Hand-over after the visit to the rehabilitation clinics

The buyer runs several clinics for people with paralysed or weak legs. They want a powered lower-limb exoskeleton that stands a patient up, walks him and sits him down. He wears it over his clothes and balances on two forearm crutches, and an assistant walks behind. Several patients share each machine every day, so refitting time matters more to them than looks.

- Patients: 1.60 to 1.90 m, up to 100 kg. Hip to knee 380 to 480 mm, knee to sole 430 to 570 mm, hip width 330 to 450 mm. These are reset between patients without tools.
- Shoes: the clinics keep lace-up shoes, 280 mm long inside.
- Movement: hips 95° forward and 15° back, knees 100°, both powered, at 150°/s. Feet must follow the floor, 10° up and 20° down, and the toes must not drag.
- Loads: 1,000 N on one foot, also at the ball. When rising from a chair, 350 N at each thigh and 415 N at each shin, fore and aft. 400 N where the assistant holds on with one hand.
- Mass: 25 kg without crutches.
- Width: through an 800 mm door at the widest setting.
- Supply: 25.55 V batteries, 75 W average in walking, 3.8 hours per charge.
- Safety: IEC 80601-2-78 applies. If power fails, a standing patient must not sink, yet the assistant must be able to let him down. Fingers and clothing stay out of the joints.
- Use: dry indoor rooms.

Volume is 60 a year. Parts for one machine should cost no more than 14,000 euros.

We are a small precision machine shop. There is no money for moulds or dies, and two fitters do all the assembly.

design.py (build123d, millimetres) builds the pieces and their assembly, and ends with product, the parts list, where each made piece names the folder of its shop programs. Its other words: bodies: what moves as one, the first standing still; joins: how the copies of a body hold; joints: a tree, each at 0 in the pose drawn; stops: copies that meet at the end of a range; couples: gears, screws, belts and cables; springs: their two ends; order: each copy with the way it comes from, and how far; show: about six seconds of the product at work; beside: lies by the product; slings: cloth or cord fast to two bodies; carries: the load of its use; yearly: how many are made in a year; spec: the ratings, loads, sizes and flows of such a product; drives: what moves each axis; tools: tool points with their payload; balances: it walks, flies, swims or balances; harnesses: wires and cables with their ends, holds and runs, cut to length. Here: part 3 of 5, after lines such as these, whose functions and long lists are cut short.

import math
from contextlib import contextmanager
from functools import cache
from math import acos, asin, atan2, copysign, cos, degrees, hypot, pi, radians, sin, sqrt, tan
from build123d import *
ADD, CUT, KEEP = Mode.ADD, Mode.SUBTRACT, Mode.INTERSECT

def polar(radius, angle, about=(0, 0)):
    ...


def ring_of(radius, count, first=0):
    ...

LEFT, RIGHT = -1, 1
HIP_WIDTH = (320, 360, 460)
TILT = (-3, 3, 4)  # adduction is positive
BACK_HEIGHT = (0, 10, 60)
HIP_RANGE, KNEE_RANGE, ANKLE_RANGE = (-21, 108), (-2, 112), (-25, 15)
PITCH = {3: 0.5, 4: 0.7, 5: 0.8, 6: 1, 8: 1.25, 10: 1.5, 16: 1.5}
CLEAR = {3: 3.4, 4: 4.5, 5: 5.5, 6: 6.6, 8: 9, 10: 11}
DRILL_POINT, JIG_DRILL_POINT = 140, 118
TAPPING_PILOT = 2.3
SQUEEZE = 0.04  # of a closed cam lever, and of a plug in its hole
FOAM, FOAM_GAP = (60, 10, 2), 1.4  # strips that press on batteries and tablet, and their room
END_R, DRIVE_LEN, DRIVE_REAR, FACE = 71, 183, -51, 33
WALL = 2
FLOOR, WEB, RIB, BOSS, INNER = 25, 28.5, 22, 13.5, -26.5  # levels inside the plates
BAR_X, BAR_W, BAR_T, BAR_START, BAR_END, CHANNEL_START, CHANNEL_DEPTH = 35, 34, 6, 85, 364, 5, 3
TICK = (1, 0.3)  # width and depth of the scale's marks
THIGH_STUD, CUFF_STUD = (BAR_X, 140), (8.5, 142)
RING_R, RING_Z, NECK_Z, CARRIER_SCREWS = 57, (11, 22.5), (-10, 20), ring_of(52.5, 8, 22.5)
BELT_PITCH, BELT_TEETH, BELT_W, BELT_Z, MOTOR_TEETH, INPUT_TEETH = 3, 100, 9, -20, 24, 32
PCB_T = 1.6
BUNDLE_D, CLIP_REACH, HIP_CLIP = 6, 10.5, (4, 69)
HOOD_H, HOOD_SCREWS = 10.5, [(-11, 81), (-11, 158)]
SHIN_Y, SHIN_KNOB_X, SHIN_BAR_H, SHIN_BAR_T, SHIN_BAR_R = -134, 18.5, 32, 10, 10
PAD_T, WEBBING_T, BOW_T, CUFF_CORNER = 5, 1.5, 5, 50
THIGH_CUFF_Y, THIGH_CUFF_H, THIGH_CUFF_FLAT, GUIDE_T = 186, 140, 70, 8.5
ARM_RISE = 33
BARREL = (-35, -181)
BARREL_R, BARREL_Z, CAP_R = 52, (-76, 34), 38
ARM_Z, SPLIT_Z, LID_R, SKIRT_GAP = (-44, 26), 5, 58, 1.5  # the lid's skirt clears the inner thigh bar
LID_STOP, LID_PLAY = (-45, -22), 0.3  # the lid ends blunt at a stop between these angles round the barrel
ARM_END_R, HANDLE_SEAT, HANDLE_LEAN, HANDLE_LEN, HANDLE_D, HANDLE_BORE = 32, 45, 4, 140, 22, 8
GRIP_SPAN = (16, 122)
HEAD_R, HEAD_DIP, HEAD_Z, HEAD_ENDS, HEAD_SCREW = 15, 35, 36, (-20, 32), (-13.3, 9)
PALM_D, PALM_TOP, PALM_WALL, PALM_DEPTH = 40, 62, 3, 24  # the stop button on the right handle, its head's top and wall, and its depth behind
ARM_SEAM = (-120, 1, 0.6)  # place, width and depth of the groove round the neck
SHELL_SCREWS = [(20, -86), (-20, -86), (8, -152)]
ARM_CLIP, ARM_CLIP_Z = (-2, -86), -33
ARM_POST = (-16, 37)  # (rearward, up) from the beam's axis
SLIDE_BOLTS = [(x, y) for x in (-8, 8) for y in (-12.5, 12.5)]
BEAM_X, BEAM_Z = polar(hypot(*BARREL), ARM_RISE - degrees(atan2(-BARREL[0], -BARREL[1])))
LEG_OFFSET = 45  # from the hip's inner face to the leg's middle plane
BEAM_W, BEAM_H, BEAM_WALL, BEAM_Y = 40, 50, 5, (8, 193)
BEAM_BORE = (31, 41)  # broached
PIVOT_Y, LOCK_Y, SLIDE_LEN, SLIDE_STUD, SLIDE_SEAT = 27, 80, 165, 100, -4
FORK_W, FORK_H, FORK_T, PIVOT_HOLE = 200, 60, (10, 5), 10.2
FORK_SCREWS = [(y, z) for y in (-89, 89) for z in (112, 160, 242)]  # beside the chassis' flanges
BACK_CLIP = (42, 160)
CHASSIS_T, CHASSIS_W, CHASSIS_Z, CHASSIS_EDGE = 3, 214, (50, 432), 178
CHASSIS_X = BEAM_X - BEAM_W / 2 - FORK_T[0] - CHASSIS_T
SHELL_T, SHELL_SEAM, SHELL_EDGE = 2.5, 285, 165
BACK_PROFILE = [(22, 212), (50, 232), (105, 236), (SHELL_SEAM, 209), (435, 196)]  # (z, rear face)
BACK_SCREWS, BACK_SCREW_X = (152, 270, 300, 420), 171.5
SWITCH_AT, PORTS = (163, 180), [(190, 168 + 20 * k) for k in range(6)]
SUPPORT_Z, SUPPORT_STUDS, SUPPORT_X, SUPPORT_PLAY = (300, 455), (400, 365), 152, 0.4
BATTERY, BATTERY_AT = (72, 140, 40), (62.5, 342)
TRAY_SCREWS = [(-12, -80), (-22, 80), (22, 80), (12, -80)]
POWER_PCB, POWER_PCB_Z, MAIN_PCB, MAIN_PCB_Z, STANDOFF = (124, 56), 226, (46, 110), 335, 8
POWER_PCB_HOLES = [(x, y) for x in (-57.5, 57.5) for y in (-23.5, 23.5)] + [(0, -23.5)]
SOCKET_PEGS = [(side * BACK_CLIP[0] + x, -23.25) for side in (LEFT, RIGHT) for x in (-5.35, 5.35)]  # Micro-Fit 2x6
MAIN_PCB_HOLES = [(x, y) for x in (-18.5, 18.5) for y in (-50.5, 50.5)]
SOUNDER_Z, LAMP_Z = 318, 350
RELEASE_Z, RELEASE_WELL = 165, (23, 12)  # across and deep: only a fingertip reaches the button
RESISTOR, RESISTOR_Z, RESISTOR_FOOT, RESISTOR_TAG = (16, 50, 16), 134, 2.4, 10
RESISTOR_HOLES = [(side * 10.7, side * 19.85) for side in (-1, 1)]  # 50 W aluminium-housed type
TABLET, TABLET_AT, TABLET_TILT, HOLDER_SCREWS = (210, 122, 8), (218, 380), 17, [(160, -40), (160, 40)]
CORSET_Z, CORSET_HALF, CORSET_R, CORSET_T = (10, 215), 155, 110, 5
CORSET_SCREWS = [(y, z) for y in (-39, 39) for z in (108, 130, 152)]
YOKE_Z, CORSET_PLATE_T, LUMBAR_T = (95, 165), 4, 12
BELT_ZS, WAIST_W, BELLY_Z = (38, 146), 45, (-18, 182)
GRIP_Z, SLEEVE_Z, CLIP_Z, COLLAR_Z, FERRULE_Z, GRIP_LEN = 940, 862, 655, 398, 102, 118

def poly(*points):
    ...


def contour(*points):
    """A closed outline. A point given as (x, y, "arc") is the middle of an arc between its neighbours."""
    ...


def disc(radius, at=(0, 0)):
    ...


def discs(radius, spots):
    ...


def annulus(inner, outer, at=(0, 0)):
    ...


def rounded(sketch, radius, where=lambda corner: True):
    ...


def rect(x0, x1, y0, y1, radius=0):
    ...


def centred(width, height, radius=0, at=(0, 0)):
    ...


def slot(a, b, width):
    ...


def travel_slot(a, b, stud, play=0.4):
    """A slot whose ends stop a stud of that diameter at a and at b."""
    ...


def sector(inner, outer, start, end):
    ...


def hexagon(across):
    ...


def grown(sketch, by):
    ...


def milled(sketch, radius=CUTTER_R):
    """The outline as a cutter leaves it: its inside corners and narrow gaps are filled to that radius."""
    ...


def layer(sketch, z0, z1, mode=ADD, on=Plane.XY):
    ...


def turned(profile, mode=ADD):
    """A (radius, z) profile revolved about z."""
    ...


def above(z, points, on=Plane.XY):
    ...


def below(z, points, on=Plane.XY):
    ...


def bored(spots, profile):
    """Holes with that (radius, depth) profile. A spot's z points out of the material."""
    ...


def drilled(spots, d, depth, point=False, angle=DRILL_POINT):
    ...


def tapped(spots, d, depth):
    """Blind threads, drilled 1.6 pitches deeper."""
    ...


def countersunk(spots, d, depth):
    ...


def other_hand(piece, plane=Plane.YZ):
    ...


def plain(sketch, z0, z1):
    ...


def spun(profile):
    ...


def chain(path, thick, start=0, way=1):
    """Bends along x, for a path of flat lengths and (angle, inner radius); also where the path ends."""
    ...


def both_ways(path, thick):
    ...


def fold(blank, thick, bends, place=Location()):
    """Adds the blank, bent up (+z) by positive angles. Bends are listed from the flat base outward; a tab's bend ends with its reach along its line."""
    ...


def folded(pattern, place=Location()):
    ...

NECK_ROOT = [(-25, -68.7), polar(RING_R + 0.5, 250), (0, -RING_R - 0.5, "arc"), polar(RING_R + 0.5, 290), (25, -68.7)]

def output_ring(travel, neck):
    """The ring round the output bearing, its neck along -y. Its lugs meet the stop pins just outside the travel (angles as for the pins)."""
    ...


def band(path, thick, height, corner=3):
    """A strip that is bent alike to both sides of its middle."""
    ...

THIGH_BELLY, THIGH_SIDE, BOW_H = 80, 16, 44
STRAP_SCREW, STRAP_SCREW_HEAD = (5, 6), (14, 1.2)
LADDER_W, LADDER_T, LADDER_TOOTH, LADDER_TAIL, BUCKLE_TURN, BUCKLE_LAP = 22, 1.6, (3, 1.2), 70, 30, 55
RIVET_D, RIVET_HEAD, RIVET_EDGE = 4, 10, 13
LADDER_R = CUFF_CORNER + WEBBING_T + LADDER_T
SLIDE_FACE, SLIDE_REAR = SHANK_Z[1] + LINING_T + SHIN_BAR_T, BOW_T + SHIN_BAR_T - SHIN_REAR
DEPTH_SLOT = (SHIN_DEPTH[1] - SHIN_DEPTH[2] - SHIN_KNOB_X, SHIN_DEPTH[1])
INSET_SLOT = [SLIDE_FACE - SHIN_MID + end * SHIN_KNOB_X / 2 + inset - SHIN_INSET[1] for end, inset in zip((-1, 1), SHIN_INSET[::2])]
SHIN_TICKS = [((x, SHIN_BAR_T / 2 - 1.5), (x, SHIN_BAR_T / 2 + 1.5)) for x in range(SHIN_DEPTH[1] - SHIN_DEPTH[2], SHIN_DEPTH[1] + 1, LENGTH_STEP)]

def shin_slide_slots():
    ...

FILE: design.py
@cache
def shin_slide_blank():
    """Runs rearward along the shank's outside, then inward behind the calf. Its scale lies on the edges, where bending leaves no stress."""
    front, end, half = DEPTH_SLOT[0] - 9, INSET_SLOT[1] + 10, SHIN_BAR_H / 2
    corner = lambda inset: rounded(rect(front, SLIDE_REAR - inset, inset, end), SHIN_BAR_R + SHIN_BAR_T - inset, lambda v: v.X > 0 and v.Y < end / 2)
    with BuildPart() as blank:
        layer(rounded(corner(0) - corner(SHIN_BAR_T), 2, lambda v: v.X < 0 or v.Y > end / 2), -half, half)
        for low in (-half, half - TICK[1]):
            layer(Sketch() + [slot(a, b, TICK[0]) for a, b in SHIN_TICKS], low, low + TICK[1], CUT)
    return blank.part


@cache
def make_shin_slide():
    with BuildPart() as slide:
        add(shin_slide_blank())
        for outline in shin_slide_slots():
            extrude(outline, amount=-SHIN_BAR_T, mode=CUT)
    return slide.part


GUIDE_SCREWS = [(HOOD_SCREWS[1][0] - CUFF_STUD[0], side * (HOOD_SCREWS[1][1] - CUFF_STUD[1])) for side in (-1, 1)]


@cache
def make_cuff_guide_a():
    """Its front end bridges the thigh bar. The upper lip stands between the bow's arm and its step."""
    with BuildPart() as guide:
        layer(centred(60, BOW_H + 8, 3), 0, GUIDE_T + BOW_T - 0.5)
        layer(centred(100, BOW_H + 0.3) + rect(-50, -9, -50, 0) + rect(7, 50, -50, 0), GUIDE_T, GUIDE_T + BOW_T, CUT)
        layer(rect(BAR_X - BAR_W / 2 - CUFF_STUD[0] - 0.3, 50, -50, 50), 0, BAR_T - CHANNEL_DEPTH, CUT)
        drilled(above(GUIDE_T, [(0, 0)]), CLEAR[5], GUIDE_T)
        countersunk(above(GUIDE_T, GUIDE_SCREWS), 3, GUIDE_T)
    return guide.part


@cache
def make_cuff_guide_b():
    return other_hand(make_cuff_guide_a(), Plane.XZ)


@cache
def make_ratchet_buckle():
    """Its origin is the middle of the cuff's corner; it stands out along z. The ladder runs through it under the pawl."""
    r = CUFF_CORNER + WEBBING_T
    with BuildPart() as buckle:
        layer(sector(r, r + 2.5, 40, 140), -30, 30, on=Plane.XZ)
        layer(slot((-6, 0), (6, 0), 48), 0, r + 5, KEEP)
        layer(centred(40, 32, 6), r - 3, r + 7)
        for y in (-16, 13):
            layer(slot((-10, r + 8), (6, r + 9), 12), y, y + 3, on=Plane.XZ)
        layer(disc(5, (-9, r + 10)) + contour((-9, r + 11), (10, r + 12, "arc"), (28, r + 7), (29, r + 10), (10, r + 15.5, "arc"), (-9, r + 14)), -12, 12, on=Plane.XZ)
        layer(centred(12, 12, 3, (8, 0)), r + 8, r + 20, CUT)
        layer(discs(2, [(-9, r + 9), (6, r + 9)]), -17, 17, on=Plane.XZ)
        layer(disc(r), -30, 30, CUT, Plane.XZ)
        layer(sector(CUFF_CORNER, r + LADDER_T + LADDER_TOOTH[1], 30, 150), -LADDER_W / 2 - 0.3, LADDER_W / 2 + 0.3, CUT, Plane.XZ)
    return buckle.part


def ladder_hole(short, kink, reach):
    """On the ladder's outer face, in the buckle's frame."""
    return Rot(0, short + BUCKLE_TURN - 90, 0) * Pos(0, 0, LADDER_R) * Rot(0, -kink, 0) * Pos(-reach, 0, 0)


def ladder_tail(flat, radius):
    """The centre of the arc on which the ladder's tail lies, in the buckle's xz plane."""
    return polar(flat, -BUCKLE_TURN, polar(CUFF_CORNER - radius, 90 - BUCKLE_TURN))


@cache
def make_ladder(flat, radius, short, kink, reach):
    """From its hole on the cuff's outer side round the corner and through the buckle; the spare length lies on the strap."""
    r, far, turn, (pitch, high) = CUFF_CORNER + WEBBING_T, radius + WEBBING_T, 90 - BUCKLE_TURN, LADDER_TOOTH
    beyond, root = Pos(*ladder_tail(flat, radius)), turn + 90 - short
    spots = [Rot(0, 0, turn + degrees(s / r)) * Pos(r, 0) for s in range(pitch, int(r * radians(root - turn)) - 2 * pitch, pitch)]
    spots += [Rot(0, 0, turn) * Pos(r, -s) for s in range(0, flat, pitch)] + [beyond * Rot(0, 0, turn - degrees(s / far)) * Pos(far, 0) for s in range(2, LADDER_TAIL - pitch, pitch)]
    teeth = [spot * poly((LADDER_T - 0.2, -1.2), (LADDER_T + high, 1.2), (LADDER_T - 0.2, 1.2)) for spot in spots]
    ends = [polar(face, root) for face in (r, LADDER_R)]
    with BuildPart() as ladder:
        strip = sector(r, LADDER_R, turn, root) + Rot(0, 0, turn) * rect(r, LADDER_R, -flat, 0) + beyond * sector(far, far + LADDER_T, turn - degrees(LADDER_TAIL / far), turn)
        layer(strip + poly(*ends, *(polar(2 * reach, root + 90 + kink, p) for p in ends[::-1])) + teeth, -LADDER_W / 2, LADDER_W / 2, on=Plane.XZ)
        drilled([ladder_hole(short, kink, reach)], STRAP_SCREW[0] + 0.2 if kink else RIVET_D, LADDER_T)
    return ladder.part


# ======== Hip arms and handles, drawn for the left leg

HIP_ZERO = 90 + ARM_RISE  # from the hanging thigh to the arm's neck, round the rear
HIP_TRAVEL = (HIP_ZERO + HIP_RANGE[0], HIP_ZERO + HIP_RANGE[1])
AT_BARREL = Pos(*BARREL) * Rot(0, 0, -HIP_ZERO)  # x rearward, y up
AT_HANDLE = AT_BARREL * Rot(0, 0, HANDLE_LEAN)
HANDLE_FOOT = AT_HANDLE * Plane((0, HANDLE_SEAT, SPLIT_Z), (-1, 0, 0), (0, 1, 0)).location  # x forward, z up the handle
HANDLE_WIRE_R, BOLT_SEAT, SLIDE_THREAD = 23.7, 4, 15
POST_SPIGOT, POST_SOCKET, POST_SCREW = (16, 18.5), 21.5, 10  # 16 H7 / g6; a countersunk screw from the side holds and clocks the post
WIRE_GROOVE = (35, -6)  # its end and its floor
CAP_SCREWS, LID_Z = [(-15, 0), (15, 0)], ARM_Z[0] - 2.5
SLIDE, SLEEVE_L = (BEAM_BORE[0] - 0.1, BEAM_BORE[1] - 0.1), BEAM_BORE[0] - 0.05


def carried(place, points):
    return [tuple((place * Pos(*p)).position)[:2] for p in points]


POST_SCREWS = carried(AT_HANDLE, [(0, HANDLE_SEAT - POST_SCREW)])

@cache
def make_left_hip_arm():
    with BuildPart() as arm:
        neck = contour(*NECK_ROOT, (27, -86), (17, -152, "arc"), (-12, -200), (-60, -166), (-34, -126, "arc"), (-27, -86))
        end = AT_HANDLE * (disc(ARM_END_R) + poly((28, 15), (12, HANDLE_SEAT), (-13, HANDLE_SEAT), (-28, 30), (-31, 0)))
        output_ring(HIP_TRAVEL, milled(neck + end, 8.5))
        layer(rounded(poly((-23, -95), (22, -95), (16, -141), (0, -143), (-8, -160), (-40, -149), (-28, -124)), 6.5, lambda v: abs(v.X) > 1), NECK_Z[0] + 4, NECK_Z[1], CUT)
        layer(AT_BARREL * centred(46, 36, 6.5), BOLT_SEAT, NECK_Z[1], CUT)
        corners = [(x * (SLIDE[0] / 2 - 2), y * (SLIDE[1] / 2 - 2)) for x in (-1, 1) for y in (-1, 1)]
        layer(AT_BARREL * (centred(SLIDE[0] + 0.06, SLIDE[1] + 0.06) + discs(3.4, corners)), NECK_Z[0], SLIDE_SEAT, CUT)
        drilled(above(BOLT_SEAT, carried(AT_BARREL, SLIDE_BOLTS)), CLEAR[6], 10)
        tapped(above(NECK_Z[1], SHELL_SCREWS), 4, 9)
        tapped(below(NECK_Z[0], [*SHELL_SCREWS[:2], (ARM_CLIP[0] + CLIP_REACH, ARM_CLIP[1]), *carried(AT_BARREL, [ARM_POST])]), 4, 9)
        layer(AT_HANDLE * slot((0, 0), (0, WIRE_GROOVE[0]), 7), NECK_Z[0], WIRE_GROOVE[1], CUT)  # the button's wires pass under the beam's end
        drilled(below(WIRE_GROOVE[1], carried(AT_HANDLE, [(0, HANDLE_WIRE_R)])), 5.3, 12, point=True)
        drilled([HANDLE_FOOT], POST_SPIGOT[0], POST_SOCKET, point=True, angle=JIG_DRILL_POINT)
        countersunk(above(NECK_Z[1], POST_SCREWS), 4, NECK_Z[1] - SPLIT_Z)
    return arm.part


@cache
def make_right_hip_arm():
    return other_hand(make_left_hip_arm())


def arm_outline(inset=0):
    arm = contour((33, -40), (38, -100, "arc"), (36, -150), (27, -184, "arc"), polar(BARREL_R - 1, -42, BARREL), BARREL, (-60, -150), (-42, -120, "arc"), (-33, -75), (-33, -40))
    return grown(arm, -inset) if inset else arm


@cache
def arm_skin(inset):
    """The barrel behind the hip and the arm that flows from it."""
    r, end = BARREL_R - inset, BARREL_Z[1] - 4 - inset
    with BuildPart() as skin:
        layer(arm_outline(inset), ARM_Z[0] + WALL - inset, ARM_Z[1] - inset)
        chamfer(skin.faces().sort_by(Axis.Z)[-1].edges(), 3 - inset / 2)
        barrel = contour((0, BARREL_Z[0] - inset), (r, BARREL_Z[0] - inset), (r, 8), (r - 2.6, (end + 10) / 2, "arc"), (CAP_R + 3 - inset / 2, end), (0, end))
        revolve(Pos(*BARREL) * (Plane.XZ * barrel), axis=Axis((*BARREL, 0), (0, 0, 1)))
    return skin.part


def arm_shell(z0, z1):
    add(arm_skin(0))
    layer(centred(200, ARM_SEAM[1], at=(0, ARM_SEAM[0])), BARREL_Z[0], BARREL_Z[1], CUT)
    add(arm_skin(ARM_SEAM[2]))
    add(arm_skin(WALL), mode=CUT)
    layer(centred(600, 600) - disc(END_R + 1.5), z0, z1, KEEP)
    drilled([HANDLE_FOOT * Pos(0, 0, 12)], HANDLE_D + 0.6, 14)


@cache
def make_left_outer_shell():
    with BuildPart() as shell:
        arm_shell(SPLIT_Z, BARREL_Z[1])
        layer(discs(5.5, SHELL_SCREWS), NECK_Z[1], ARM_Z[1] - 1)
        countersunk(above(ARM_Z[1], SHELL_SCREWS), 4, 6)
        drilled(above(BARREL_Z[1] - 4, carried(AT_BARREL, CAP_SCREWS)), CLEAR[3], WALL)
    return shell.part


def lid_stop():
    return Pos(*BARREL) * sector(BARREL_R - WALL, BARREL_R + 8, *LID_STOP)


@cache
def make_left_inner_shell():
    with BuildPart() as shell:
        arm_shell(BARREL_Z[0], SPLIT_Z)
        layer(discs(4.5, SHELL_SCREWS[:2]) + [slot(p, (x, p[1]), 2) for p, x in zip(SHELL_SCREWS, (35.8, -32.5))], ARM_Z[0] + WALL, NECK_Z[0])
        layer(arm_outline() - disc(BARREL_R - 8, BARREL), ARM_Z[0] - 0.3, ARM_Z[0] + WALL, CUT)
        layer(lid_stop() & (arm_outline() + disc(BARREL_R, BARREL)), LID_Z, ARM_Z[0] + WALL)
        drilled(above(NECK_Z[0], SHELL_SCREWS[:2]), CLEAR[4], 40)
    return shell.part


@cache
def make_left_arm_lid():
    """Closes the arm toward the wearer and covers the bundle where it crosses the hip's axis."""
    with BuildPart() as lid:
        layer(disc(LID_R) + arm_outline(), LID_Z, ARM_Z[0] + WALL)
        chamfer(lid.faces().sort_by(Axis.Z)[0].edges(), 1)
        layer(disc(BARREL_R + LID_PLAY, BARREL) + grown(lid_stop(), LID_PLAY), LID_Z, 0, CUT)
        layer(sector(LID_R - WALL, LID_R, 205, 240) + sector(LID_R - WALL, LID_R, 300, 360), ARM_Z[0], CHANNEL_DEPTH - FACE - BAR_T - SKIRT_GAP)
        drilled(below(LID_Z, SHELL_SCREWS[:2]), 8.4, ARM_Z[0] - LID_Z)
        drilled(below(ARM_Z[0], SHELL_SCREWS[:2]), CLEAR[4], WALL)
    return lid.part


@cache
def make_right_outer_shell():
    return other_hand(make_left_outer_shell())


@cache
def make_right_inner_shell():
    return other_hand(make_left_inner_shell())


@cache
def make_right_arm_lid():
    return other_hand(make_left_arm_lid())


@cache
def make_barrel_cap():
    with BuildPart() as cap:
        turned([(0, 0), (CAP_R + 1.5, 0), (CAP_R, 4), (CAP_R - 2.5, 4), (CAP_R - 4, 2), (0, 2)])
        layer(slot((-22, 0), (22, 0), 19) - slot((-22, 0), (22, 0), 15), 2, 4)
        layer(slot((-21, 0), (21, 0), 9), 2, 10)
        fillet(cap.faces().sort_by(Axis.Z)[-1].edges(), 2.5)
        drilled(below(0, CAP_SCREWS), TAPPING_PILOT, 8.2)
    return cap.part


POST_R = POST_SPIGOT[0] / 2 - 0.01
POST_OUTSIDE = [(POST_R - 1, -POST_SPIGOT[1]), (POST_R, 1 - POST_SPIGOT[1]), (POST_R, 0), (HANDLE_D / 2, 0), (HANDLE_D / 2, HANDLE_LEN - 1), (HANDLE_D / 2 - 1, HANDLE_LEN)]


@cache
def make_handle_post():
    with BuildPart() as post:
        turned([(HANDLE_BORE / 2, POST_OUTSIDE[0][1]), *POST_OUTSIDE, (HANDLE_BORE / 2, HANDLE_LEN)])
        drilled(below(-HANDLE_D / 2, [(0, GRIP_SPAN[1] + HEAD_SCREW[1])], Plane.YZ), 3, HANDLE_D / 2)
        drilled(above(HANDLE_D / 2, [(0, -POST_SCREW)], Plane.XZ), 4, HANDLE_D)  # through both walls, for either arm
    return post.part


@cache
def make_handle_grip():
    low, high = GRIP_SPAN
    ribs = [p for z in range(low + 6, high - 10, 20) for p in ((14.5, z), (16, z + 10, "arc"))]
    bore = HANDLE_D / 2 - 0.4  # stretched on
    return spun([(bore, low - 7), (16, low - 7), (16, low + 3), *ribs, (14.5, high), (bore, high)])


HEAD_AXIS = Pos(0, 0, HEAD_Z) * Rot(0, 90 + HEAD_DIP, 0)


@cache
def make_handle_head():
    with BuildPart() as head:
        layer(disc(HEAD_R), *HEAD_ENDS, on=Plane(HEAD_AXIS))
        fillet(head.edges().filter_by(GeomType.CIRCLE), 6)
        layer(disc(HEAD_R - 1.2), 0, HEAD_Z)
        layer(disc(9), HEAD_ENDS[0] + 4, HEAD_ENDS[1] - 8, CUT, Plane(HEAD_AXIS))
        layer(disc(6), 0, HEAD_ENDS[1], CUT, Plane(HEAD_AXIS))
        layer(disc(HANDLE_D / 2 + 0.1), 0, HANDLE_LEN - GRIP_SPAN[1], CUT)
        layer(disc(5.5), 0, HEAD_Z, CUT)
        bored(below(HEAD_SCREW[0] - 2, [(0, HEAD_SCREW[1])], Plane.YZ), [(3.2, 0), (3.2, 2), (CLEAR[3] / 2, 2), (CLEAR[3] / 2, 5), (0, 5)])
    return head.part


@cache
def make_stop_head():
    """Its hexagon keeps the palm button's nut from turning."""
    seat, neck = HANDLE_LEN - GRIP_SPAN[1], HEAD_R - 1.2
    with BuildPart() as head:
        turned([(0, 0), (neck, 0), (neck, seat + 2), (18, PALM_TOP - 12), (18, PALM_TOP - 1), (17, PALM_TOP), (0, PALM_TOP)])
        layer(disc(HANDLE_D / 2 + 0.1), 0, seat, CUT)
        layer(hexagon(19.2), seat, PALM_TOP - PALM_WALL, CUT)
        layer(disc(8), 0, PALM_TOP, CUT)
        bored(below(HEAD_SCREW[0] - 2, [(0, HEAD_SCREW[1])], Plane.YZ), [(3.2, 0), (3.2, 2), (CLEAR[3] / 2, 2), (CLEAR[3] / 2, 5), (0, 5)])
    return head.part


# ======== Pelvis


@cache
def make_width_slide():
    """Its outer end lies on z = 0. The fork at the inner end passes the sleeve of the tilt's lock bolt."""
    with BuildPart() as slide:
        layer(centred(*SLIDE), -SLIDE_LEN, 0)
        layer(centred(23, 110, 7, (0, -SLIDE_LEN - 2)) + rect(-12, 12, 12 - SLIDE_STUD, -22, 7), -20, 20, CUT, Plane.YZ)
        tapped(above(0, SLIDE_BOLTS), 6, SLIDE_THREAD)
        tapped(above(SLIDE[1] / 2, [(0, -SLIDE_STUD)], Plane.XZ), 6, SLIDE_THREAD)
    return slide.part


WIDTH_STUD_Y = [width / 2 + LEG_OFFSET + SLIDE_SEAT - SLIDE_STUD for width in HIP_WIDTH]


def beam_slots():
    """The width lever's slot in the underside and the pivot and the lock bolt's slot in both sides."""
    return (travel_slot((0, WIDTH_STUD_Y[0]), (0, WIDTH_STUD_Y[2]), 6, 0.6),
            travel_slot(*(polar(LOCK_Y - PIVOT_Y, TILT[k], (PIVOT_Y, 0)) for k in (0, 2)), 10) + disc(PIVOT_HOLE / 2, (PIVOT_Y, 0)))


@cache
def make_pelvic_beam():
    with BuildPart() as beam:
        layer(centred(BEAM_W, BEAM_H) - centred(*BEAM_BORE), -BEAM_Y[1], -BEAM_Y[0], on=Plane.XZ)
        layer(beam_slots()[0], -BEAM_H, 0, CUT)
        layer(beam_slots()[1], -BEAM_W, BEAM_W, CUT, Plane.YZ)
    return beam.part


FORK_BOLTS = [(side * y, BEAM_Z) for side in (LEFT, RIGHT) for y in (PIVOT_Y, LOCK_Y)]
FORK_WINDOWS = discs(13, [(y, BEAM_Z) for y in (-53.5, 0, 53.5)])
FORK_THREADS = {10: FORK_BOLTS, 6: FORK_SCREWS, 4: CORSET_SCREWS + [(side * (BACK_CLIP[0] + CLIP_REACH), BACK_CLIP[1]) for side in (LEFT, RIGHT)]}


def rear_fork_blank():
    return centred(FORK_W, FORK_H, 14, (0, BEAM_Z)) - FORK_WINDOWS


def front_fork_blank():
    """Its two horns take the hips' torque to the chassis' flanges."""
    (y, top), root, ledge = FORK_SCREWS[-1], BEAM_Z + FORK_H / 2, BACK_CLIP[1] + 8
    horn, gap = 2 * y - FORK_W / 2, CORSET_SCREWS[-1][0] - 8
    half = [(FORK_W / 2, root - FORK_H), (FORK_W / 2, top + 10), (horn, top + 10), (horn, ledge), (gap, ledge), (gap, root - 6)]
    windows = [rect(side * (gap + 16), side * horn, root, ledge - 16, 8) for side in (LEFT, RIGHT)]
    return rounded(poly(*half, *((-x, z) for x, z in half[::-1])), 8) - windows - FORK_WINDOWS


@cache
def make_rear_fork_plate():
    return plain(rear_fork_blank() - discs(PIVOT_HOLE / 2, FORK_BOLTS), 0, FORK_T[1])


@cache
def make_front_fork_plate():
    return plain(front_fork_blank() - [discs(d / 2, spots) for d, spots in FORK_THREADS.items()], 0, FORK_T[0])


# ======== Back unit

CHASSIS_FLAT = CHASSIS_W / 2 - 2 * CHASSIS_T
FLANGE_Z = 142
ALL_TRAY_SCREWS = [(side * BATTERY_AT[0] + x, BATTERY_AT[1] + y) for side in (LEFT, RIGHT) for x, y in TRAY_SCREWS]
POWER_POSTS = [(x, POWER_PCB_Z + y) for x, y in POWER_PCB_HOLES]
MAIN_POSTS = [(x, MAIN_PCB_Z + y) for x, y in MAIN_PCB_HOLES]
RESISTOR_SCREWS = [(x, RESISTOR_Z + y) for x, y in RESISTOR_HOLES]
CHASSIS_THREADS = POWER_POSTS + MAIN_POSTS + ALL_TRAY_SCREWS + RESISTOR_SCREWS  # M3
FLANGE_THREADS = [(z, BACK_SCREW_X - CHASSIS_X) for z in BACK_SCREWS] + [(SUPPORT_STUDS[1], SUPPORT_X - CHASSIS_X)]  # M3
CLINCH_AT, CLINCH_HOLE = (SUPPORT_STUDS[0], SUPPORT_X - CHASSIS_X), 6.4  # M5 self-clinching nuts


def chassis_pattern():
    """Its x is the robot's y, its y the robot's z; the two flanges are bent rearward."""
    bends, corner = both_ways([CHASSIS_FLAT, (90, CHASSIS_T)], CHASSIS_T)
    on_flange = lambda x: corner + x - CHASSIS_X - 2 * CHASSIS_T
    edge = on_flange(CHASSIS_EDGE)
    blank = rect(-edge, edge, FLANGE_Z, CHASSIS_Z[1], 4) + rect(4 - CHASSIS_FLAT, CHASSIS_FLAT - 4, CHASSIS_Z[0], FLANGE_Z + 20, 10)
    windows = [centred(52, 116, 10, (side * BATTERY_AT[0], BATTERY_AT[1])) for side in (LEFT, RIGHT)] + [centred(176, 28, 6, (0, 76)), centred(22, 84, 8, (0, MAIN_PCB_Z + 6))]
    switches = discs(8, [(side * on_flange(SWITCH_AT[0]), SWITCH_AT[1]) for side in (LEFT, RIGHT)])
    return blank - windows - switches - discs(CLEAR[6] / 2, FORK_SCREWS) - discs(CLEAR[4] / 2, CORSET_SCREWS), CHASSIS_T, bends


@cache
def make_chassis():
    with BuildPart() as chassis:
        fold(*chassis_pattern())
        drilled(below(0, CHASSIS_THREADS), 3, CHASSIS_T)
        drilled(above(CHASSIS_W / 2, FLANGE_THREADS, Plane.YZ), 3, CHASSIS_W)
        drilled(above(CHASSIS_W / 2, [CLINCH_AT], Plane.YZ), CLINCH_HOLE, CHASSIS_W)
    return chassis.part


SUPPORT_FACE = CHASSIS_X - CHASSIS_T - 0.2
SHOULDER_ROOT, SHOULDER_SPLAY, SHOULDER_LEN, SHOULDER_HOLES = (CORSET_HALF - 118, 426), 29, 500, [(14, -11), (14, 11)]
SHOULDER_SCREWS = [p for side in (LEFT, RIGHT) for p in carried(Pos(side * SHOULDER_ROOT[0], SHOULDER_ROOT[1]) * Rot(0, 0, 90 - side * SHOULDER_SPLAY), SHOULDER_HOLES)]


def back_support_pattern():
    bends, corner = both_ways([CHASSIS_FLAT + CHASSIS_T + SUPPORT_PLAY, (90, CHASSIS_T)], CHASSIS_T)
    on_flange = lambda x: corner + x - SUPPORT_FACE - 2 * CHASSIS_T
    edge, low, high = on_flange(SHELL_EDGE - 1), SUPPORT_STUDS[1] + BACK_HEIGHT[1] - BACK_HEIGHT[2], SUPPORT_STUDS[0] + BACK_HEIGHT[1]
    blank = rect(-edge, edge, SUPPORT_Z[0], high + 12, 6) + rect(-96, 96, high - 20, SUPPORT_Z[1], 16)
    slots = [travel_slot((side * on_flange(SUPPORT_X), low), (side * on_flange(SUPPORT_X), high), 5) for side in (LEFT, RIGHT)]
    return blank - slots - [centred(60, 76, 12, (y, 360)) for y in (-42, 42)], CHASSIS_T, bends


@cache
def make_back_support():
    with BuildPart() as support:
        fold(*back_support_pattern())
        drilled(below(0, SHOULDER_SCREWS), 3, CHASSIS_T)
    return support.part


BACK_PAD_T = 20


def back_pad_blank():
    return rect(-92, 92, SUPPORT_Z[0] - 10, 412, 24)


@cache
def make_back_pad():
    return plain(back_pad_blank(), 0, BACK_PAD_T)


SHELL_HALF = CHASSIS_W / 2 + SHELL_T
(LOW_Z, LOW_X), (SEAM_Z, SEAM_X) = BACK_PROFILE[2:4]
REAR_SLOPE = (LOW_X - SEAM_X) / (SEAM_Z - LOW_Z)
RELEASE_PLANE = Plane((LOW_X - REAR_SLOPE * (RELEASE_Z - LOW_Z), 0, RELEASE_Z), (0, 1, 0), (1, 0, REAR_SLOPE)).offset(-RELEASE_WELL[1])
RELEASE_PLACE = RELEASE_PLANE.location


def back_shell(rows, front):
    for inset, mode in ((0, ADD), (SHELL_T, CUT)):
        half = SHELL_HALF - inset
        loft([Pos(0, 0, z) * rounded(rect(front - inset, x - inset, -half, half), 10 - inset, lambda v: v.X > front + 1) for z, x in rows], ruled=True, mode=mode)
    drilled(above(SHELL_HALF, [(BACK_SCREW_X, z) for z in BACK_SCREWS if rows[0][0] < z < rows[-1][0]], Plane.XZ), CLEAR[3], 2 * SHELL_HALF)


def on_both_sides(sketch, y0, y1, mode=ADD):
    layer(sketch, y0, y1, mode, Plane.XZ)
    layer(sketch, -y1, -y0, mode, Plane.XZ)


@cache
def make_lower_back_shell():
    floor, rear = BACK_PROFILE[0]
    with BuildPart() as shell:
        back_shell(BACK_PROFILE[:4], CHASSIS_X + 2 * CHASSIS_T)
        layer(rect(CHASSIS_X + 2 * CHASSIS_T, rear, -86, 86), floor, floor + SHELL_T)
        on_both_sides(rect(100, 250, 0, BEAM_Z - 16), 86, 120, CUT)  # for the width levers
        layer(disc(RELEASE_WELL[0] / 2 + SHELL_T), -SHELL_T, RELEASE_WELL[1] - 1, on=RELEASE_PLANE)
        layer(disc(RELEASE_WELL[0] / 2), 0, RELEASE_WELL[1] + 1, CUT, RELEASE_PLANE)
        drilled([RELEASE_PLACE], 16, SHELL_T)
        on_both_sides(rect(100, BEAM_X + 25, 0, FLANGE_Z, 8) + slot(SWITCH_AT, (100, SWITCH_AT[1]), 20), 100, 120, CUT)
        on_both_sides(Sketch() + [annulus(5, 8, at) for at in PORTS], SHELL_HALF - 1, SHELL_HALF + 2)  # blanked stimulator ports
        on_both_sides(slot(PORTS[0], PORTS[-1], 24) - slot(PORTS[0], PORTS[-1], 21), SHELL_HALF - 0.8, 120, CUT)  # their panel's seam
        layer(Sketch() + [slot((-40, z), (40, z), 3) for z in (*range(112, 142, 8), *range(225, 255, 8))], 205, 250, CUT, Plane.YZ)  # vents
        layer(discs(5.5, FORK_BOLTS), 205, 250, CUT, Plane.YZ)  # for the key that sets the hip tilt
    return shell.part


@cache
def make_upper_back_shell():
    top, rear = BACK_PROFILE[-1]
    with BuildPart() as shell:
        back_shell(BACK_PROFILE[3:], SHELL_EDGE)
        layer(rounded(rect(SHELL_EDGE, rear - 0.5, 0.5 - SHELL_HALF, SHELL_HALF - 0.5), 9.5, lambda v: v.X > 180) + rect(CHASSIS_X + 0.5, 175, -106.5, 106.5, 4), top - SHELL_T, top)
        layer(discs(4.5, HOLDER_SCREWS), top - 9, top)
        drilled(above(top, HOLDER_SCREWS), TAPPING_PILOT, 9)
        on_both_sides(centred(17, 90, 4, (178, 362)) - centred(13, 86, 2, (178, 362)) + [annulus(3, 5, (178, z)) for z in (334, 362, 390)], SHELL_HALF - 0.8, 120, CUT)  # battery panels
        layer(discs(1.5, [(0, SOUNDER_Z), *(polar(6, a, (0, SOUNDER_Z)) for a in range(0, 360, 60)), (0, LAMP_Z)]), 190, 220, CUT, Plane.YZ)  # sounder and lamp
    return shell.part


@cache
def make_battery():
    with BuildPart() as pack:
        layer(centred(*BATTERY[:2], 5), 0, BATTERY[2])
        chamfer(pack.faces().sort_by(Axis.Z)[-1].edges(), 2)
    return pack.part


@cache
def make_battery_tray():
    wide, tall, deep = BATTERY
    with BuildPart() as tray:
        layer(centred(wide + 4.4, tall + 4.4, 7), 0, deep + FOAM_GAP + WALL)
        layer(Sketch() + [slot((x, y), (x, 0.85 * y), 10) for x, y in TRAY_SCREWS], 0, 3)
        layer(centred(wide + 0.4, tall + 0.4, 5), 0, deep + FOAM_GAP, CUT)
        layer(Sketch() + [centred(wide - 20, 50, 8, (0, y)) for y in (-33, 33)], deep, 2 * deep, CUT)
        layer(centred(22, 10, at=(0, -tall / 2)), 18, 36, CUT)  # for the plug
        drilled(above(3, TRAY_SCREWS), CLEAR[3], 3)
    return tray.part


@cache
def make_braking_resistor():
    wide, long, high = RESISTOR
    with BuildPart() as resistor:
        flutes = [centred(1.4, 3, at=(x, high)) for x in (-4.5, -1.5, 1.5, 4.5)] + [centred(3, 1.4, at=(side * wide / 2, z)) for side in (-1, 1) for z in (7, 10, 13)]
        layer(rect(-wide / 2, wide / 2, 0, high) - flutes, -long / 2, long / 2, on=Plane.XZ)
        layer(Sketch() + [centred(8, 10, 1, at) for at in RESISTOR_HOLES], 0, RESISTOR_FOOT)
        layer(centred(3, 1, at=(0, high / 2)), -long / 2 - RESISTOR_TAG, long / 2 + RESISTOR_TAG, on=Plane.XZ)
        bored(above(high, RESISTOR_HOLES), [(3.1, 0), (3.1, high - RESISTOR_FOOT), (1.6, high - RESISTOR_FOOT), (1.6, high), (0, high)])
    return resistor.part


@cache
def make_power_board():
    return plain(centred(*POWER_PCB, 2) - discs(1.6, POWER_PCB_HOLES) - discs(1.5, SOCKET_PEGS), 0, PCB_T)


@cache
def make_main_board():
    return plain(centred(*MAIN_PCB, 2) - discs(1.6, MAIN_PCB_HOLES), 0, PCB_T)


@cache
def make_tablet():
    with BuildPart() as tablet:
        layer(rect(-TABLET[0] / 2, TABLET[0] / 2, 0, TABLET[1], 10), 0, TABLET[2])
        layer(centred(TABLET[0] - 28, TABLET[1] - 14, 1, (0, TABLET[1] / 2)), TABLET[2] - 0.3, TABLET[2], CUT)
    return tablet.part


@cache
def make_tablet_holder():
    top = BACK_PROFILE[-1][0]
    leaning = Pos(*TABLET_AT) * Rot(0, 0, TABLET_TILT)
    cradle = rect(-4.4, TABLET[2] + 2.4, -2.5, TABLET[1] + 3.3, 1.5) - rect(-FOAM_GAP, TABLET[2], 0, TABLET[1] + 0.8) - rect(1, 20, 5, TABLET[1] - 5)
    low, high = carried(leaning, [(-2.5, 59), (-2.5, 104)])
    with BuildPart() as holder:
        layer(leaning * cradle + rect(150, low[0], top, top + 3), -50, 50, on=Plane.XZ)
        on_both_sides(poly((166, top + 1), (low[0], top + 1), high), 22, 26)
        drilled(above(top + 3, HOLDER_SCREWS), CLEAR[3], 3)
    return holder.part


# ======== Corset and straps

WING_FLAT, WING_R, WING_ANGLE, BUCKLE_L, BELLY_R, BELT_LAP = 28, 120, 30, 70, 60, 14
WING_START = (CHASSIS_X - CORSET_R - WING_FLAT - WING_R * sin(radians(WING_ANGLE)), CORSET_HALF - WING_R * (1 - cos(radians(WING_ANGLE))))
WING_END = polar(BUCKLE_L, 180 + WING_ANGLE, WING_START)
BELLY_X, BELLY_HALF = WING_END[0] - BELLY_R * (1 - sin(radians(WING_ANGLE))), WING_END[1] - BELLY_R * cos(radians(WING_ANGLE))
BAR_D, LOCK_L, LOCK_H = 2 * WEBBING_T, 26, 8  # buckles and locks: the webbing turns round a bar and leaves under a lip
LOOP, TAIL_RISE, JOGGLE = (-180, BAR_D / 2), BAR_D + WEBBING_T, 35
SEAT_DROP, SEAT_SLANT, SEAT_R, SEAT_W = 205, 20, 85, 38
SEAT_LOCK, SEAT_INSET, SEAT_TAIL, HANGER_LAP, FIXED_BAR = 115, 6, 130, 60, 10  # the lock's height over the strap's bottom
BELLY_STRAP_Y, BELLY_STRAP_Z, SHOULDER_LAP, SHOULDER_TAIL, NARROW_W = 26, (-100, 178), 55, 130, 25
SHOULDER_WIDTHS, SHOULDER_T = [(0, 48), (385, 48), (SHOULDER_LEN, NARROW_W)], 4  # along, width
SHOULDER_SLIDER = (11, 228, 15)  # x, z, lean
SHOULDER_BENDS = [(37, 5, 40, 16), (106, -25, 58, 60), (187, -14, 46, 60), (264, -37, 50, 60), (335, -36, 46, 60), (440, 49, -56, 30)]  # along, slant, angle, radius


def corset_pattern():
    inner = [CORSET_HALF - CORSET_R, (90, CORSET_R - CORSET_T), WING_FLAT, (WING_ANGLE, WING_R - CORSET_T), 46]
    blank, thick, bends = band(inner, CORSET_T, CORSET_Z[1] - CORSET_Z[0], 44)
    return Pos(0, sum(CORSET_Z) / 2) * blank - discs(CLEAR[4] / 2, CORSET_SCREWS), thick, bends


def yoke_pattern():
    """Load webbing inside the corset, from the clamp plate down to both ends of the seat strap."""
    flat, radius = CORSET_HALF - CORSET_R, CORSET_R - CORSET_T - WEBBING_T
    bends, end = both_ways([flat, (90, radius), WING_FLAT], WEBBING_T)
    flank, low = end - WING_FLAT, CORSET_Z[0]
    half = [(flat, YOKE_Z[0]), (flank, low), (end, low), (end, low + 80), (flank, low + 80), (flat, YOKE_Z[1])]
    return poly(*half, *((-x, y) for x, y in half[::-1])) - discs(CLEAR[4] / 2, CORSET_SCREWS), WEBBING_T, bends


def corset_plate_blank():
    return rect(CORSET_R - CORSET_HALF, CORSET_HALF - CORSET_R, *YOKE_Z, 6)


def lumbar_pad_blank():
    return rect(CORSET_R - CORSET_HALF - 12, CORSET_HALF - CORSET_R + 12, YOKE_Z[0] - 20, YOKE_Z[1] + 20, 20)


def joggle(rise):
    """Webbing steps aside by that much, toward +z if it is positive."""
    turn, flat = copysign(JOGGLE, rise), (abs(rise) - 3 * WEBBING_T * (1 - cos(radians(JOGGLE)))) / sin(radians(JOGGLE))
    return [(turn, WEBBING_T), flat, (-turn, WEBBING_T)]


def joggle_run(rise):
    return 3 * WEBBING_T * sin(radians(JOGGLE)) + joggle(rise)[1] * cos(radians(JOGGLE))


def webbing(width, path):
    bends, end = chain(path, WEBBING_T)
    return rect(0, end, -width / 2, width / 2), WEBBING_T, bends


def belly_strap_pattern():
    """Down the belly pad from the upper belt, through its slider and behind the lower belt's tails; its end hangs free."""
    (end, top), middle, half = BELLY_STRAP_Z, sum(BELT_ZS) / 2, LOCK_L / 2 + joggle_run(TAIL_RISE)
    return webbing(NARROW_W, [top - middle - half, *joggle(TAIL_RISE), LOCK_L, *joggle(-TAIL_RISE), middle - half - end])


def belly_band_blank():
    return centred(2 * BELLY_HALF, SEAT_W)


def corset_loop_blank():
    return centred(WING_FLAT - 3, CORSET_Z[1] - BELT_ZS[1] - WAIST_W / 2 - 10)


@cache
def make_yoke():
    return folded(yoke_pattern())


@cache
def make_corset_plate():
    with BuildPart() as plate:
        layer(corset_plate_blank(), 0, CORSET_PLATE_T)
        countersunk(below(0, CORSET_SCREWS), 4, CORSET_PLATE_T)
    return plate.part


@cache
def make_lumbar_pad():
    return plain(lumbar_pad_blank(), 0, LUMBAR_T)


@cache
def make_belly_strap():
    return folded(belly_strap_pattern())


@cache
def make_belly_band():
    return plain(belly_band_blank(), 0, WEBBING_T)


@cache
def make_corset_loop():
    return plain(corset_loop_blank(), 0, WEBBING_T)


def belly_pad_pattern():
    bends, end = both_ways([BELLY_HALF, (20, BELLY_R - CORSET_T), CORSET_T, (28, 2 * CORSET_T), 16], CORSET_T)
    half = (BELLY_Z[1] - BELLY_Z[0]) / 2
    wing = [(BELLY_HALF - 10, -half), (end, 32 - half), (end, half - 22), (BELLY_HALF - 10, half)]
    return rounded(poly(*wing, *((-x, y) for x, y in wing[::-1])), 30, lambda v: abs(v.X) < BELLY_HALF), CORSET_T, bends


def front_belt_pattern():
    """Both ends turn in their buckles and come back through the ladder locks."""
    turn = 90 - WING_ANGLE
    return band([BELLY_HALF, (turn, BELLY_R), BELT_LAP, LOOP, BELT_LAP, (-turn, BELLY_R + TAIL_RISE), BELLY_HALF - 2], WEBBING_T, WAIST_W, 0)


def side_belt_pattern():
    return webbing(WAIST_W, [WING_FLAT, (WING_ANGLE, WING_R), BELT_LAP, LOOP, BELT_LAP, (-WING_ANGLE / 3, WING_R + TAIL_RISE), 4])


SEAT_HALF = CORSET_HALF - CORSET_T - 2 * WEBBING_T - SEAT_INSET


def seat_strap_pattern():
    """Both ends turn in the locks of its hangers."""
    return band([SEAT_HALF - SEAT_R, (90, SEAT_R), SEAT_LOCK - SEAT_R - WEBBING_T, LOOP, SEAT_TAIL], WEBBING_T, SEAT_W, 0)


HANGER_TOP = SEAT_DROP + HANGER_LAP / 2


def seat_hanger_pattern():
    """From the yoke round the lock's fixed bar, and sewn back on itself."""
    drop = HANGER_TOP - HANGER_LAP - joggle_run(SEAT_INSET) - SEAT_LOCK - FIXED_BAR
    return webbing(SEAT_W, [HANGER_LAP, *joggle(SEAT_INSET), drop, LOOP, 2, *joggle(0.1 - BAR_D), drop - 10])


def shoulder_webbing_pattern():
    """From the corset up through the shoulder strap's slider."""
    return webbing(NARROW_W, [SHOULDER_LAP, LOOP, SHOULDER_TAIL])


def shoulder_strap_pattern(side):
    blank = poly(*((x, way * wide / 2) for way in (-1, 1) for x, wide in SHOULDER_WIDTHS[::-way])) - discs(CLEAR[3] / 2, SHOULDER_HOLES)
    return blank, SHOULDER_T, [((x, 0), side * slant, angle, radius) for x, slant, angle, radius in SHOULDER_BENDS]


@cache
def make_corset():
    return folded(corset_pattern())


@cache
def make_belly_pad():
    return folded(belly_pad_pattern())


@cache
def make_front_belt():
    return folded(front_belt_pattern())


@cache
def make_side_belt():
    return folded(side_belt_pattern())


@cache
def make_seat_strap():
    return folded(seat_strap_pattern())


@cache
def make_seat_hanger():
    return folded(seat_hanger_pattern())


@cache
def make_shoulder_webbing():
    return folded(shoulder_webbing_pattern())


@cache
def make_left_shoulder_strap():
    return folded(shoulder_strap_pattern(LEFT))


@cache
def make_right_shoulder_strap():
    return folded(shoulder_strap_pattern(RIGHT))


def cross_bars(spots, half):
    layer(discs(BAR_D / 2, [(x, WEBBING_T + BAR_D / 2) for x in spots]), -half, half, on=Plane.XZ)


@cache
def make_belt_buckle():
    """Each half has a bar and a lip, so both belts can be drawn through."""
    half = WAIST_W / 2
    with BuildPart() as buckle:
        layer(rect(0, BUCKLE_L, -half - 4, half + 4, 3) - [slot((27, side * (half + 5)), (36, side * (half + 5)), 12) for side in (-1, 1)], 0, 10)
        chamfer(buckle.faces().sort_by(Axis.Z)[-1].edges(), 1.5)
        layer(Sketch() + [centred(2 * BELT_LAP + 10, WAIST_W + 1, at=(x, 0)) for x in (0, BUCKLE_L)], 0, TAIL_RISE + WEBBING_T, CUT)
        layer(Sketch() + [centred(3.5, WAIST_W + 1, at=(x + off, 0)) for x in (BELT_LAP, BUCKLE_L - BELT_LAP) for off in (-3.25, 3.25)], 0, 10, CUT)
        cross_bars((BELT_LAP, BUCKLE_L - BELT_LAP), half + 1)
        layer(centred(1, 60, at=(45, 0)), 8, 10, CUT)
        layer(rect(22, 42, -40, 40), 2.5, 7.5, CUT)
    return buckle.part


@cache
def make_ladder_lock(width, fixed_bar=False):
    """A bar between two lips; or, at +x, a second bar for a sewn loop."""
    with BuildPart() as lock:
        layer(centred(LOCK_L, width + 9, 3), 0, LOCK_H)
        layer(centred(LOCK_L, width + 1), 0, TAIL_RISE + WEBBING_T, CUT)
        layer(rect(-8, LOCK_L if fixed_bar else 8, -width / 2 - 0.5, width / 2 + 0.5), 0, LOCK_H, CUT)
        cross_bars([0] + [FIXED_BAR] * fixed_bar, width / 2 + 1)
    return lock.part


# ======== Crutches

GRIP_AXIS = Pos(0, 0, GRIP_Z) * Rot(0, 80, 0)
FOREARM = Pos(0, 0, GRIP_Z) * Rot(0, -21, 0)
REMOTE_W, REMOTE_L, REMOTE_CATCH = 36, 46, 9


@cache
def make_crutch_handle():
    with BuildPart() as cuff:
        layer(slot((42, 0), (54, 0), 88) - slot((42, 0), (54, 0), 81) - rect(60, 110, -24, 24), 135, 240)
        wing = rounded(poly((-5, 226), (55, 229), (90, 238), (96, 202), (58, 186), (22, 146), (-5, 140)), 12, lambda v: v.X > 80)
        layer(wing, -50, 50, KEEP, Plane.XZ)
    with BuildPart() as handle:
        turned([(0, SLEEVE_Z), (14.5, SLEEVE_Z), (15.5, GRIP_Z), (11, GRIP_Z + 16), (0, GRIP_Z + 16)])
        loft([FOREARM * Pos(x, 0, z) * centred(deep, wide, 4) for x, z, deep, wide in ((-13, -36, 20, 20), (-8, 25, 34, 24), (-6, 125, 17, 24), (-4, 224, 9, 24))])
        add(FOREARM * cuff.part)
        grip = contour((0, 0), (14, 0), (13, 25), (16, 70, "arc"), (14, GRIP_LEN - 10), (20, GRIP_LEN - 4), (20, GRIP_LEN), (0, GRIP_LEN))
        revolve(GRIP_AXIS * (Plane.XZ * grip), axis=GRIP_AXIS.z_axis)
        layer(disc(10.5), 30, GRIP_LEN, CUT, Plane(GRIP_AXIS))
        drilled([GRIP_AXIS * spot for spot in above(25, [(0, GRIP_LEN - REMOTE_CATCH)], Plane.XZ)], 5, 50)  # drilled for the remote's catches
        layer(disc(11), SLEEVE_Z, SLEEVE_Z + 55, CUT)
    return handle.part


@cache
def make_crutch_tube():
    """Both telescoping tubes, 22 and 19."""
    return spun([(8.3, FERRULE_Z - 40), (9.5, FERRULE_Z - 40), (9.5, COLLAR_Z), (11, COLLAR_Z), (11, SLEEVE_Z + 55), (9.7, SLEEVE_Z + 55), (9.7, CLIP_Z), (8.3, CLIP_Z)])


@cache
def make_crutch_collar():
    return spun([(9.5, COLLAR_Z - 15), (13, COLLAR_Z - 15), (15, COLLAR_Z, "arc"), (13.5, COLLAR_Z + 15), (11, COLLAR_Z + 15), (11, COLLAR_Z), (9.5, COLLAR_Z)])


@cache
def make_crutch_clip():
    return plain(disc(14.5) + rect(-19, 0, -5, 5, 2) - disc(11), CLIP_Z - 7, CLIP_Z + 7)


@cache
def make_crutch_ferrule():
    return spun([(0, 0), (19, 0), (22, 3), (22, 9), (20.5, 10.5), (22, 12), (22, 20), (12, 20), (12, 40), (20, 40), (21.5, 60, "arc"), (13, 84), (13, FERRULE_Z), (9.5, FERRULE_Z), (9.5, FERRULE_Z - 40), (0, FERRULE_Z - 40)])

@cache
def make_crutch_bellows():
    return spun([(12, 20), *(p for z in (20, 26.5, 33) for p in ((15, z), (18.5, z + 3.2))), (15, 40), (12, 40)])


@cache
def make_crutch_reflector():
    return spun([(0, -8), (10.5 + SQUEEZE, -8), (10.5 + SQUEEZE, 0), (13, 0), (12, 1.5), (0, 2)])


@cache
def make_remote_shell():
    """Snaps into the grip, which takes the cell."""
    with BuildPart() as shell:
        layer(centred(REMOTE_W, REMOTE_W, 11), 0, REMOTE_L)
        chamfer(shell.faces().sort_by(Axis.Z)[-1].edges(), 1)
        layer(disc(10.4) - [centred(1, 30, at=(x, 0)) for x in (-3, 3)], -12, 0)
        for side in (-1, 1):
            layer(poly((side * 10, 2 - REMOTE_CATCH), (side * 11.2, 2 - REMOTE_CATCH), (side * 10, -2.5 - REMOTE_CATCH)), -1.2, 1.2, on=Plane.YZ)
        layer(centred(REMOTE_W - 5, REMOTE_W - 5, 8.5), 3, REMOTE_L, CUT)
        layer(disc(9.4), -12, 3, CUT)
        layer(centred(13, 26, 2, (0, 25)), -REMOTE_W, 0, CUT, Plane.YZ)  # display window
        layer(disc(5.5, (0, 16)), -REMOTE_W, REMOTE_W, CUT, Plane.XZ)  # thumb buttons
    return shell.part


@cache
def make_remote_module():
    with BuildPart() as module:
        layer(centred(REMOTE_W - 5.2, REMOTE_W - 5.2, 8.4), 3, REMOTE_L)
        layer(disc(9.2), -64, 3)
        layer(slot((4, -3), (4, 3), 3.2) + annulus(2.5, 3.3, (-6, 0)), REMOTE_L - 2, REMOTE_L, CUT)
        layer(Sketch() + [annulus(1.9, 2.3, at) + centred(2.4, 0.6, at=at) for at in ring_of(13.5, 4, 45)], REMOTE_L - 0.8, REMOTE_L, CUT)  # its face's four screws
    return module.part


# ======== Pieces

BLACK, NYLON, CLOTH, STEEL, BLUE = "#2b2c2f anodised", "#303134 plastic", "#232326 fabric", "black steel", "#0b57c9 plastic"
ALLOY, SHEET_ALLOY, STAINLESS, TOUGH_STEEL = "aluminium 7075-T6", "aluminium 5052-H32", "stainless steel 304", "alloy steel 42CrMo4"
PIECES = {}


def made(names, material, finish, **more):
    for name in names.split(", "):
        PIECES[name] = {"folder": name.lower().replace(" ", "_"), "material": material, "finish": finish, **more}


def bought(name, sold_as, material, finish, grams, **more):
    PIECES[name] = {"bought": sold_as, "material": material, "finish": finish, "grams": grams, **more}


def thread(male, d, z0, z1):
    return {"male": male, "d": d, "pitch": PITCH[d], "from": [0, 0, z0], "to": [0, 0, z1]}


made("Outer plate A, Outer plate B, Inner plate A, Inner plate B, Thigh bar, Left knee link, Right knee link, Shank channel, Left shank slider, Right shank slider", ALLOY, BLACK)
made("Socket cap, Shank bridge, Left ankle cheek, Right ankle cheek, Ankle tongue, Width slide, Front fork plate, Rear fork plate", ALLOY, BLACK)
made("Left thigh bow, Right thigh bow, Cuff guide A, Cuff guide B, Shin slide", ALLOY, BLACK)
made("Left hip arm, Right hip arm, Handle post", ALLOY, BLACK)
made("Pelvic beam", "aluminium 6061-T6", BLACK)
made("Spline carrier, Motor cup, Gear cover, Gear wall", ALLOY, "aluminium")
made("Input shaft, Seal sleeve", TOUGH_STEEL, "steel")
made("Motor shaft", "stainless steel 316", "stainless steel")  # not magnetic, so the encoder's magnet keeps its field
made("Outer saddle, Inner saddle, Clamp plate", "steel C45", "blackened steel")
made("Left ankle spring, Right ankle spring, Thigh lock spring, Shank lock spring", "spring steel", "steel")
made("Motor cap", "steel C45", "steel")
made("Bearing retainer, Cup washer, Pillar", STAINLESS, "stainless steel")
made("Left footplate, Right footplate", ALLOY, "#d4d6d8 anodised")
made("Slide lining", "rubber", "black rubber")
made("Left foot bracket, Right foot bracket", TOUGH_STEEL, "#2b2c2f paint")
made("Shin bow, Chassis, Back support, Corset plate", SHEET_ALLOY, BLACK)
made("Front cover, Rear cover A, Rear cover B, Cable hood A, Cable hood B, Left outer shell, Right outer shell, Left inner shell, Right inner shell, Left arm lid, Right arm lid", "PA12", NYLON)
made("End cap A, End cap B, Belt guard A, Belt guard B, Barrel cap, Handle head, Stop head, Lower back shell, Upper back shell, Battery tray, Tablet holder, Remote shell, Left insole, Right insole", "PA12", NYLON)
made("Guard ring", "PA12", "#176a86 plastic")
made("Thigh pad, Thigh cushion, Shin pad, Shin tongue, Corset, Belly pad", "fabric", CLOTH)  # padded spacer fabric
made("Left foot liner, Right foot liner, Left ankle pad, Right ankle pad, Back pad, Lumbar pad", "foam", CLOTH)
made("Thigh strap, Shin strap, Buckle strap, Front belt, Side belt, Belly strap, Corset loop, Yoke, Seat strap, Left shoulder strap, Right shoulder strap", "fabric", CLOTH)
made("Strap keeper, Belly band, Seat hanger, Shoulder webbing", "fabric", CLOTH)
made("Motor board, Power board, Main board", "FR4", "green plastic")

REDUCER = "strain wave reducer, cup component set 25, 100 to 1, 67 N m"
FRAMELESS = "frameless torque motor 60 x 10, bore 33, 0.5 N m, 24 V 11 A winding, Hall sensors"
ROLLER = "crossed roller bearing 80 x 96 x 8, sealed, 11.3 kN"
THIN_BEARING = "thin-section ball bearing 6706-2RS, 30 x 37 x 4, 1.14 kN"
BRAKE = "slim spring-applied brake 0.62 N m, 24 V 7 W, bore 8, 48 x 14"
CRUTCH = "forearm crutch 740 to 940 with sprung ferrule"
bought("Circular spline", REDUCER, "cast iron", "grey steel", 210)
bought("Flexspline", REDUCER, "alloy steel", "bright steel", 84)
bought("Wave generator", REDUCER, "bearing steel", "bright steel", 126,
       threads=[{"male": False, "d": 4, "pitch": PITCH[4], "from": [5.5 * x, 5.5 * y, 12.6], "to": [12.55 * x, 12.55 * y, 12.6]} for x, y in ((0, -1), (1, 0))])
bought("Motor stator", FRAMELESS, "laminated silicon steel", "copper", 140)
bought("Motor rotor", FRAMELESS, "steel ring with neodymium magnets", "nickel", 50)
bought("Roller inner ring", ROLLER, "bearing steel", "ground steel", 50)
bought("Roller outer ring", ROLLER, "bearing steel", "ground steel", 60)
bought("Brake body", BRAKE, "mild steel S235", "zinc steel", 108)
bought("Brake disc", BRAKE, "steel", STEEL, 12)
bought("Input pulley", "hubless timing pulley GT3 3M, 32 teeth, 9 mm belt, bore 11, keyway", "aluminium 6061", "aluminium", 17)
bought("Motor pulley", "hubless timing pulley GT3 3M, 24 teeth, 9 mm belt, D bore 8", "aluminium 6061", "aluminium", 9)
bought("Timing belt", f"timing belt GT3 3M, {BELT_W} wide, endless, {BELT_TEETH * BELT_PITCH} long, 180 N working pull", "rubber", "black rubber", 5.9, flexible=True)
bought("Key", "parallel key DIN6885 A 4 x 4 x 20, steel C45", "steel C45", "steel", 2.4)
bought("Encoder magnet", "diametric magnet 4 x 2", "neodymium", "nickel", 0.2)
bought("Motor encoder", "on-axis magnetic encoder module, incremental, 4096 counts, 5 V", "FR4", "green plastic", 2)
bought("Joint scale", "absolute magnetic arc scale, 114 bore, 8 wide", "stainless steel", STEEL, 8)
bought("Joint reader", "absolute magnetic encoder read head, 17 bit, SSI, 5 V", "aluminium", "aluminium", 8)
bought("Stop pin", "hardened dowel pin 6 m6 x 50, steel, ISO 8734", "bearing steel", "ground steel", 11)
bought("Stop pad", "polyurethane tube 6 x 8, cut 10 long", "TPU", "#c98a2b plastic", 0.3)
bought("Cup shim", "diamond-coated friction shim 20 x 40 x 0.15 for a size 25 flexspline", "steel", "nickel", 1)
bought("Crush sleeve", f"steel spacer sleeve 10.2 x 14, faced {SLEEVE_L:g} long", "steel", "zinc steel", 17)
bought("Foam strip", "self-adhesive EPDM foam tape 10 x 2, cut 60 long", "foam", "black rubber", 0.2)
bought("Handle grip", "ribbed rubber grip 32 x 113, for a 22 mm tube", "rubber", "black rubber", 45)
bought("Stud sleeve", f"steel spacer tube 6.2 x 8, cut {2 * RIB} long", "steel", "zinc steel", 6.9)
bought("Cover inner ring", THIN_BEARING, "bearing steel", "ground steel", 3)
bought("Cover outer ring", THIN_BEARING, "bearing steel", "ground steel", 5)
bought("Wave washer", "wave spring washer 12.5 x 15.7 for a 688 bearing, 1.3 free, 20 N at 0.5", "spring steel", STEEL, 0.1)
bought("Bearing shim", "shim ring 89 x 95.9, 0.20 to 0.36 in steps of 0.02", "steel", "steel", 1.8)
bought("Grommet", "rubber grommet for a 10 mm hole, 10 x 7, 1.5 mm panel", "rubber", "black rubber", 0.4)
bought("Guide sleeve", "steel spacer sleeve 3.2 x 5 x 4", "steel", STEEL, 0.4)
bought("Hole plug", "nylon snap-in blanking plug 5.3, head 15", "PA6", "black plastic", 0.5)
bought("Cable clip", "nylon P-clip 6 mm, 10 wide, M4, black", "PA6", "black plastic", 0.6, flexible=True)
bought("Tie mount", "self-adhesive cable tie mount 12.5 x 12.5", "PA6", "black plastic", 0.3)
bought("Ankle bush", "flanged composite bush 12 x 14 x 7, flange 20", "steel", "zinc steel", 3.4)  # 10 kN at rest, 4 kN swinging
bought("Ratchet buckle", "ratchet strap buckle with pad", "PA6", "#1b1b1d plastic", 24)
bought("Strap screw", "wafer head strap screw M5 x 6, head 14, with locking patch", "stainless steel", STEEL, 2, threads=[thread(True, STRAP_SCREW[0], 0, -STRAP_SCREW[1])])
bought("Strap rivet", "cap rivet 10 mm", "brass", "nickel", 0.6)
for limb, length in (("Thigh", 170), ("Shin", 180)):
    bought(f"{limb} ladder", f"ladder strap {LADDER_W} wide for a ratchet buckle, cut {length} long", "TPU", "#1b1b1d plastic", 6, flexible=True)
bought("Belt buckle", "dual-adjust side-release buckle 45 mm, acetal, black", "acetal", "#34353a plastic", 26)
bought("Ladder lock", "ladder lock 45 mm, acetal, black", "acetal", "#1b1b1d plastic", 6)
bought("Seat lock", "steel strap adjuster 38 mm, black, 5 kN", "steel", STEEL, 20)
bought("Strap slider", "ladder lock 25 mm, acetal, black", "acetal", "#1b1b1d plastic", 4)
bought("Battery", "lithium-ion battery pack 7S2P, 25.55 V 5.7 Ah, with protection board, thermistor and XT30 socket", "ABS", "#1d3f78 plastic", 740)
bought("Power switch", "panel push button 16 mm, latching, changeover, 3 A", "stainless steel", "stainless steel", 14, threads=[{**thread(True, 16, 0, -24), "pitch": 1}])
bought("Release button", "panel push button 16 mm, momentary, 3 A", "stainless steel", "stainless steel", 14, threads=[{**thread(True, 16, 0, -24), "pitch": 1}])
bought("Braking resistor", "aluminium-housed wirewound resistor 3.3 ohm, 50 W size, for pulses of 1000 J", "aluminium", "#c9a23a anodised", 32)
bought("Charge socket", "panel charging socket 16 mm, 2 poles, 30 V 10 A", "brass", "nickel", 14, threads=[{**thread(True, 16, 0, -24), "pitch": 1}])
bought("Panel nut", "panel nut M16 x 1", "brass", "nickel", 3, threads=[{**thread(False, 16, 0, 3), "pitch": 1}])
PALM_STOP = f"panel emergency stop button 16 mm with nut, palm head {PALM_D}, latching, 2 NC, 2 A"
bought("Stop button", PALM_STOP, "ABS", "#b3201c plastic", 20, threads=[{**thread(True, 16, 0, -PALM_DEPTH), "pitch": 1}])
bought("Stop nut", PALM_STOP, "brass", "nickel", 3, threads=[{**thread(False, 16, 0, 3), "pitch": 1}])
bought("Step button", "snap-in push button 12 mm, momentary, 1 NO, 2 A", "stainless steel", "stainless steel", 6)
bought("Tablet", "tablet computer, 8 inch", "ABS", "#17181a plastic", 345, prop=True)
bought("Crutch handle", CRUTCH, "PP", BLUE, 215)
bought("Crutch tube", CRUTCH, "aluminium", "aluminium", 260)
bought("Crutch collar", CRUTCH, "PP", BLUE, 10)
bought("Crutch clip", CRUTCH, "PP", BLUE, 8)
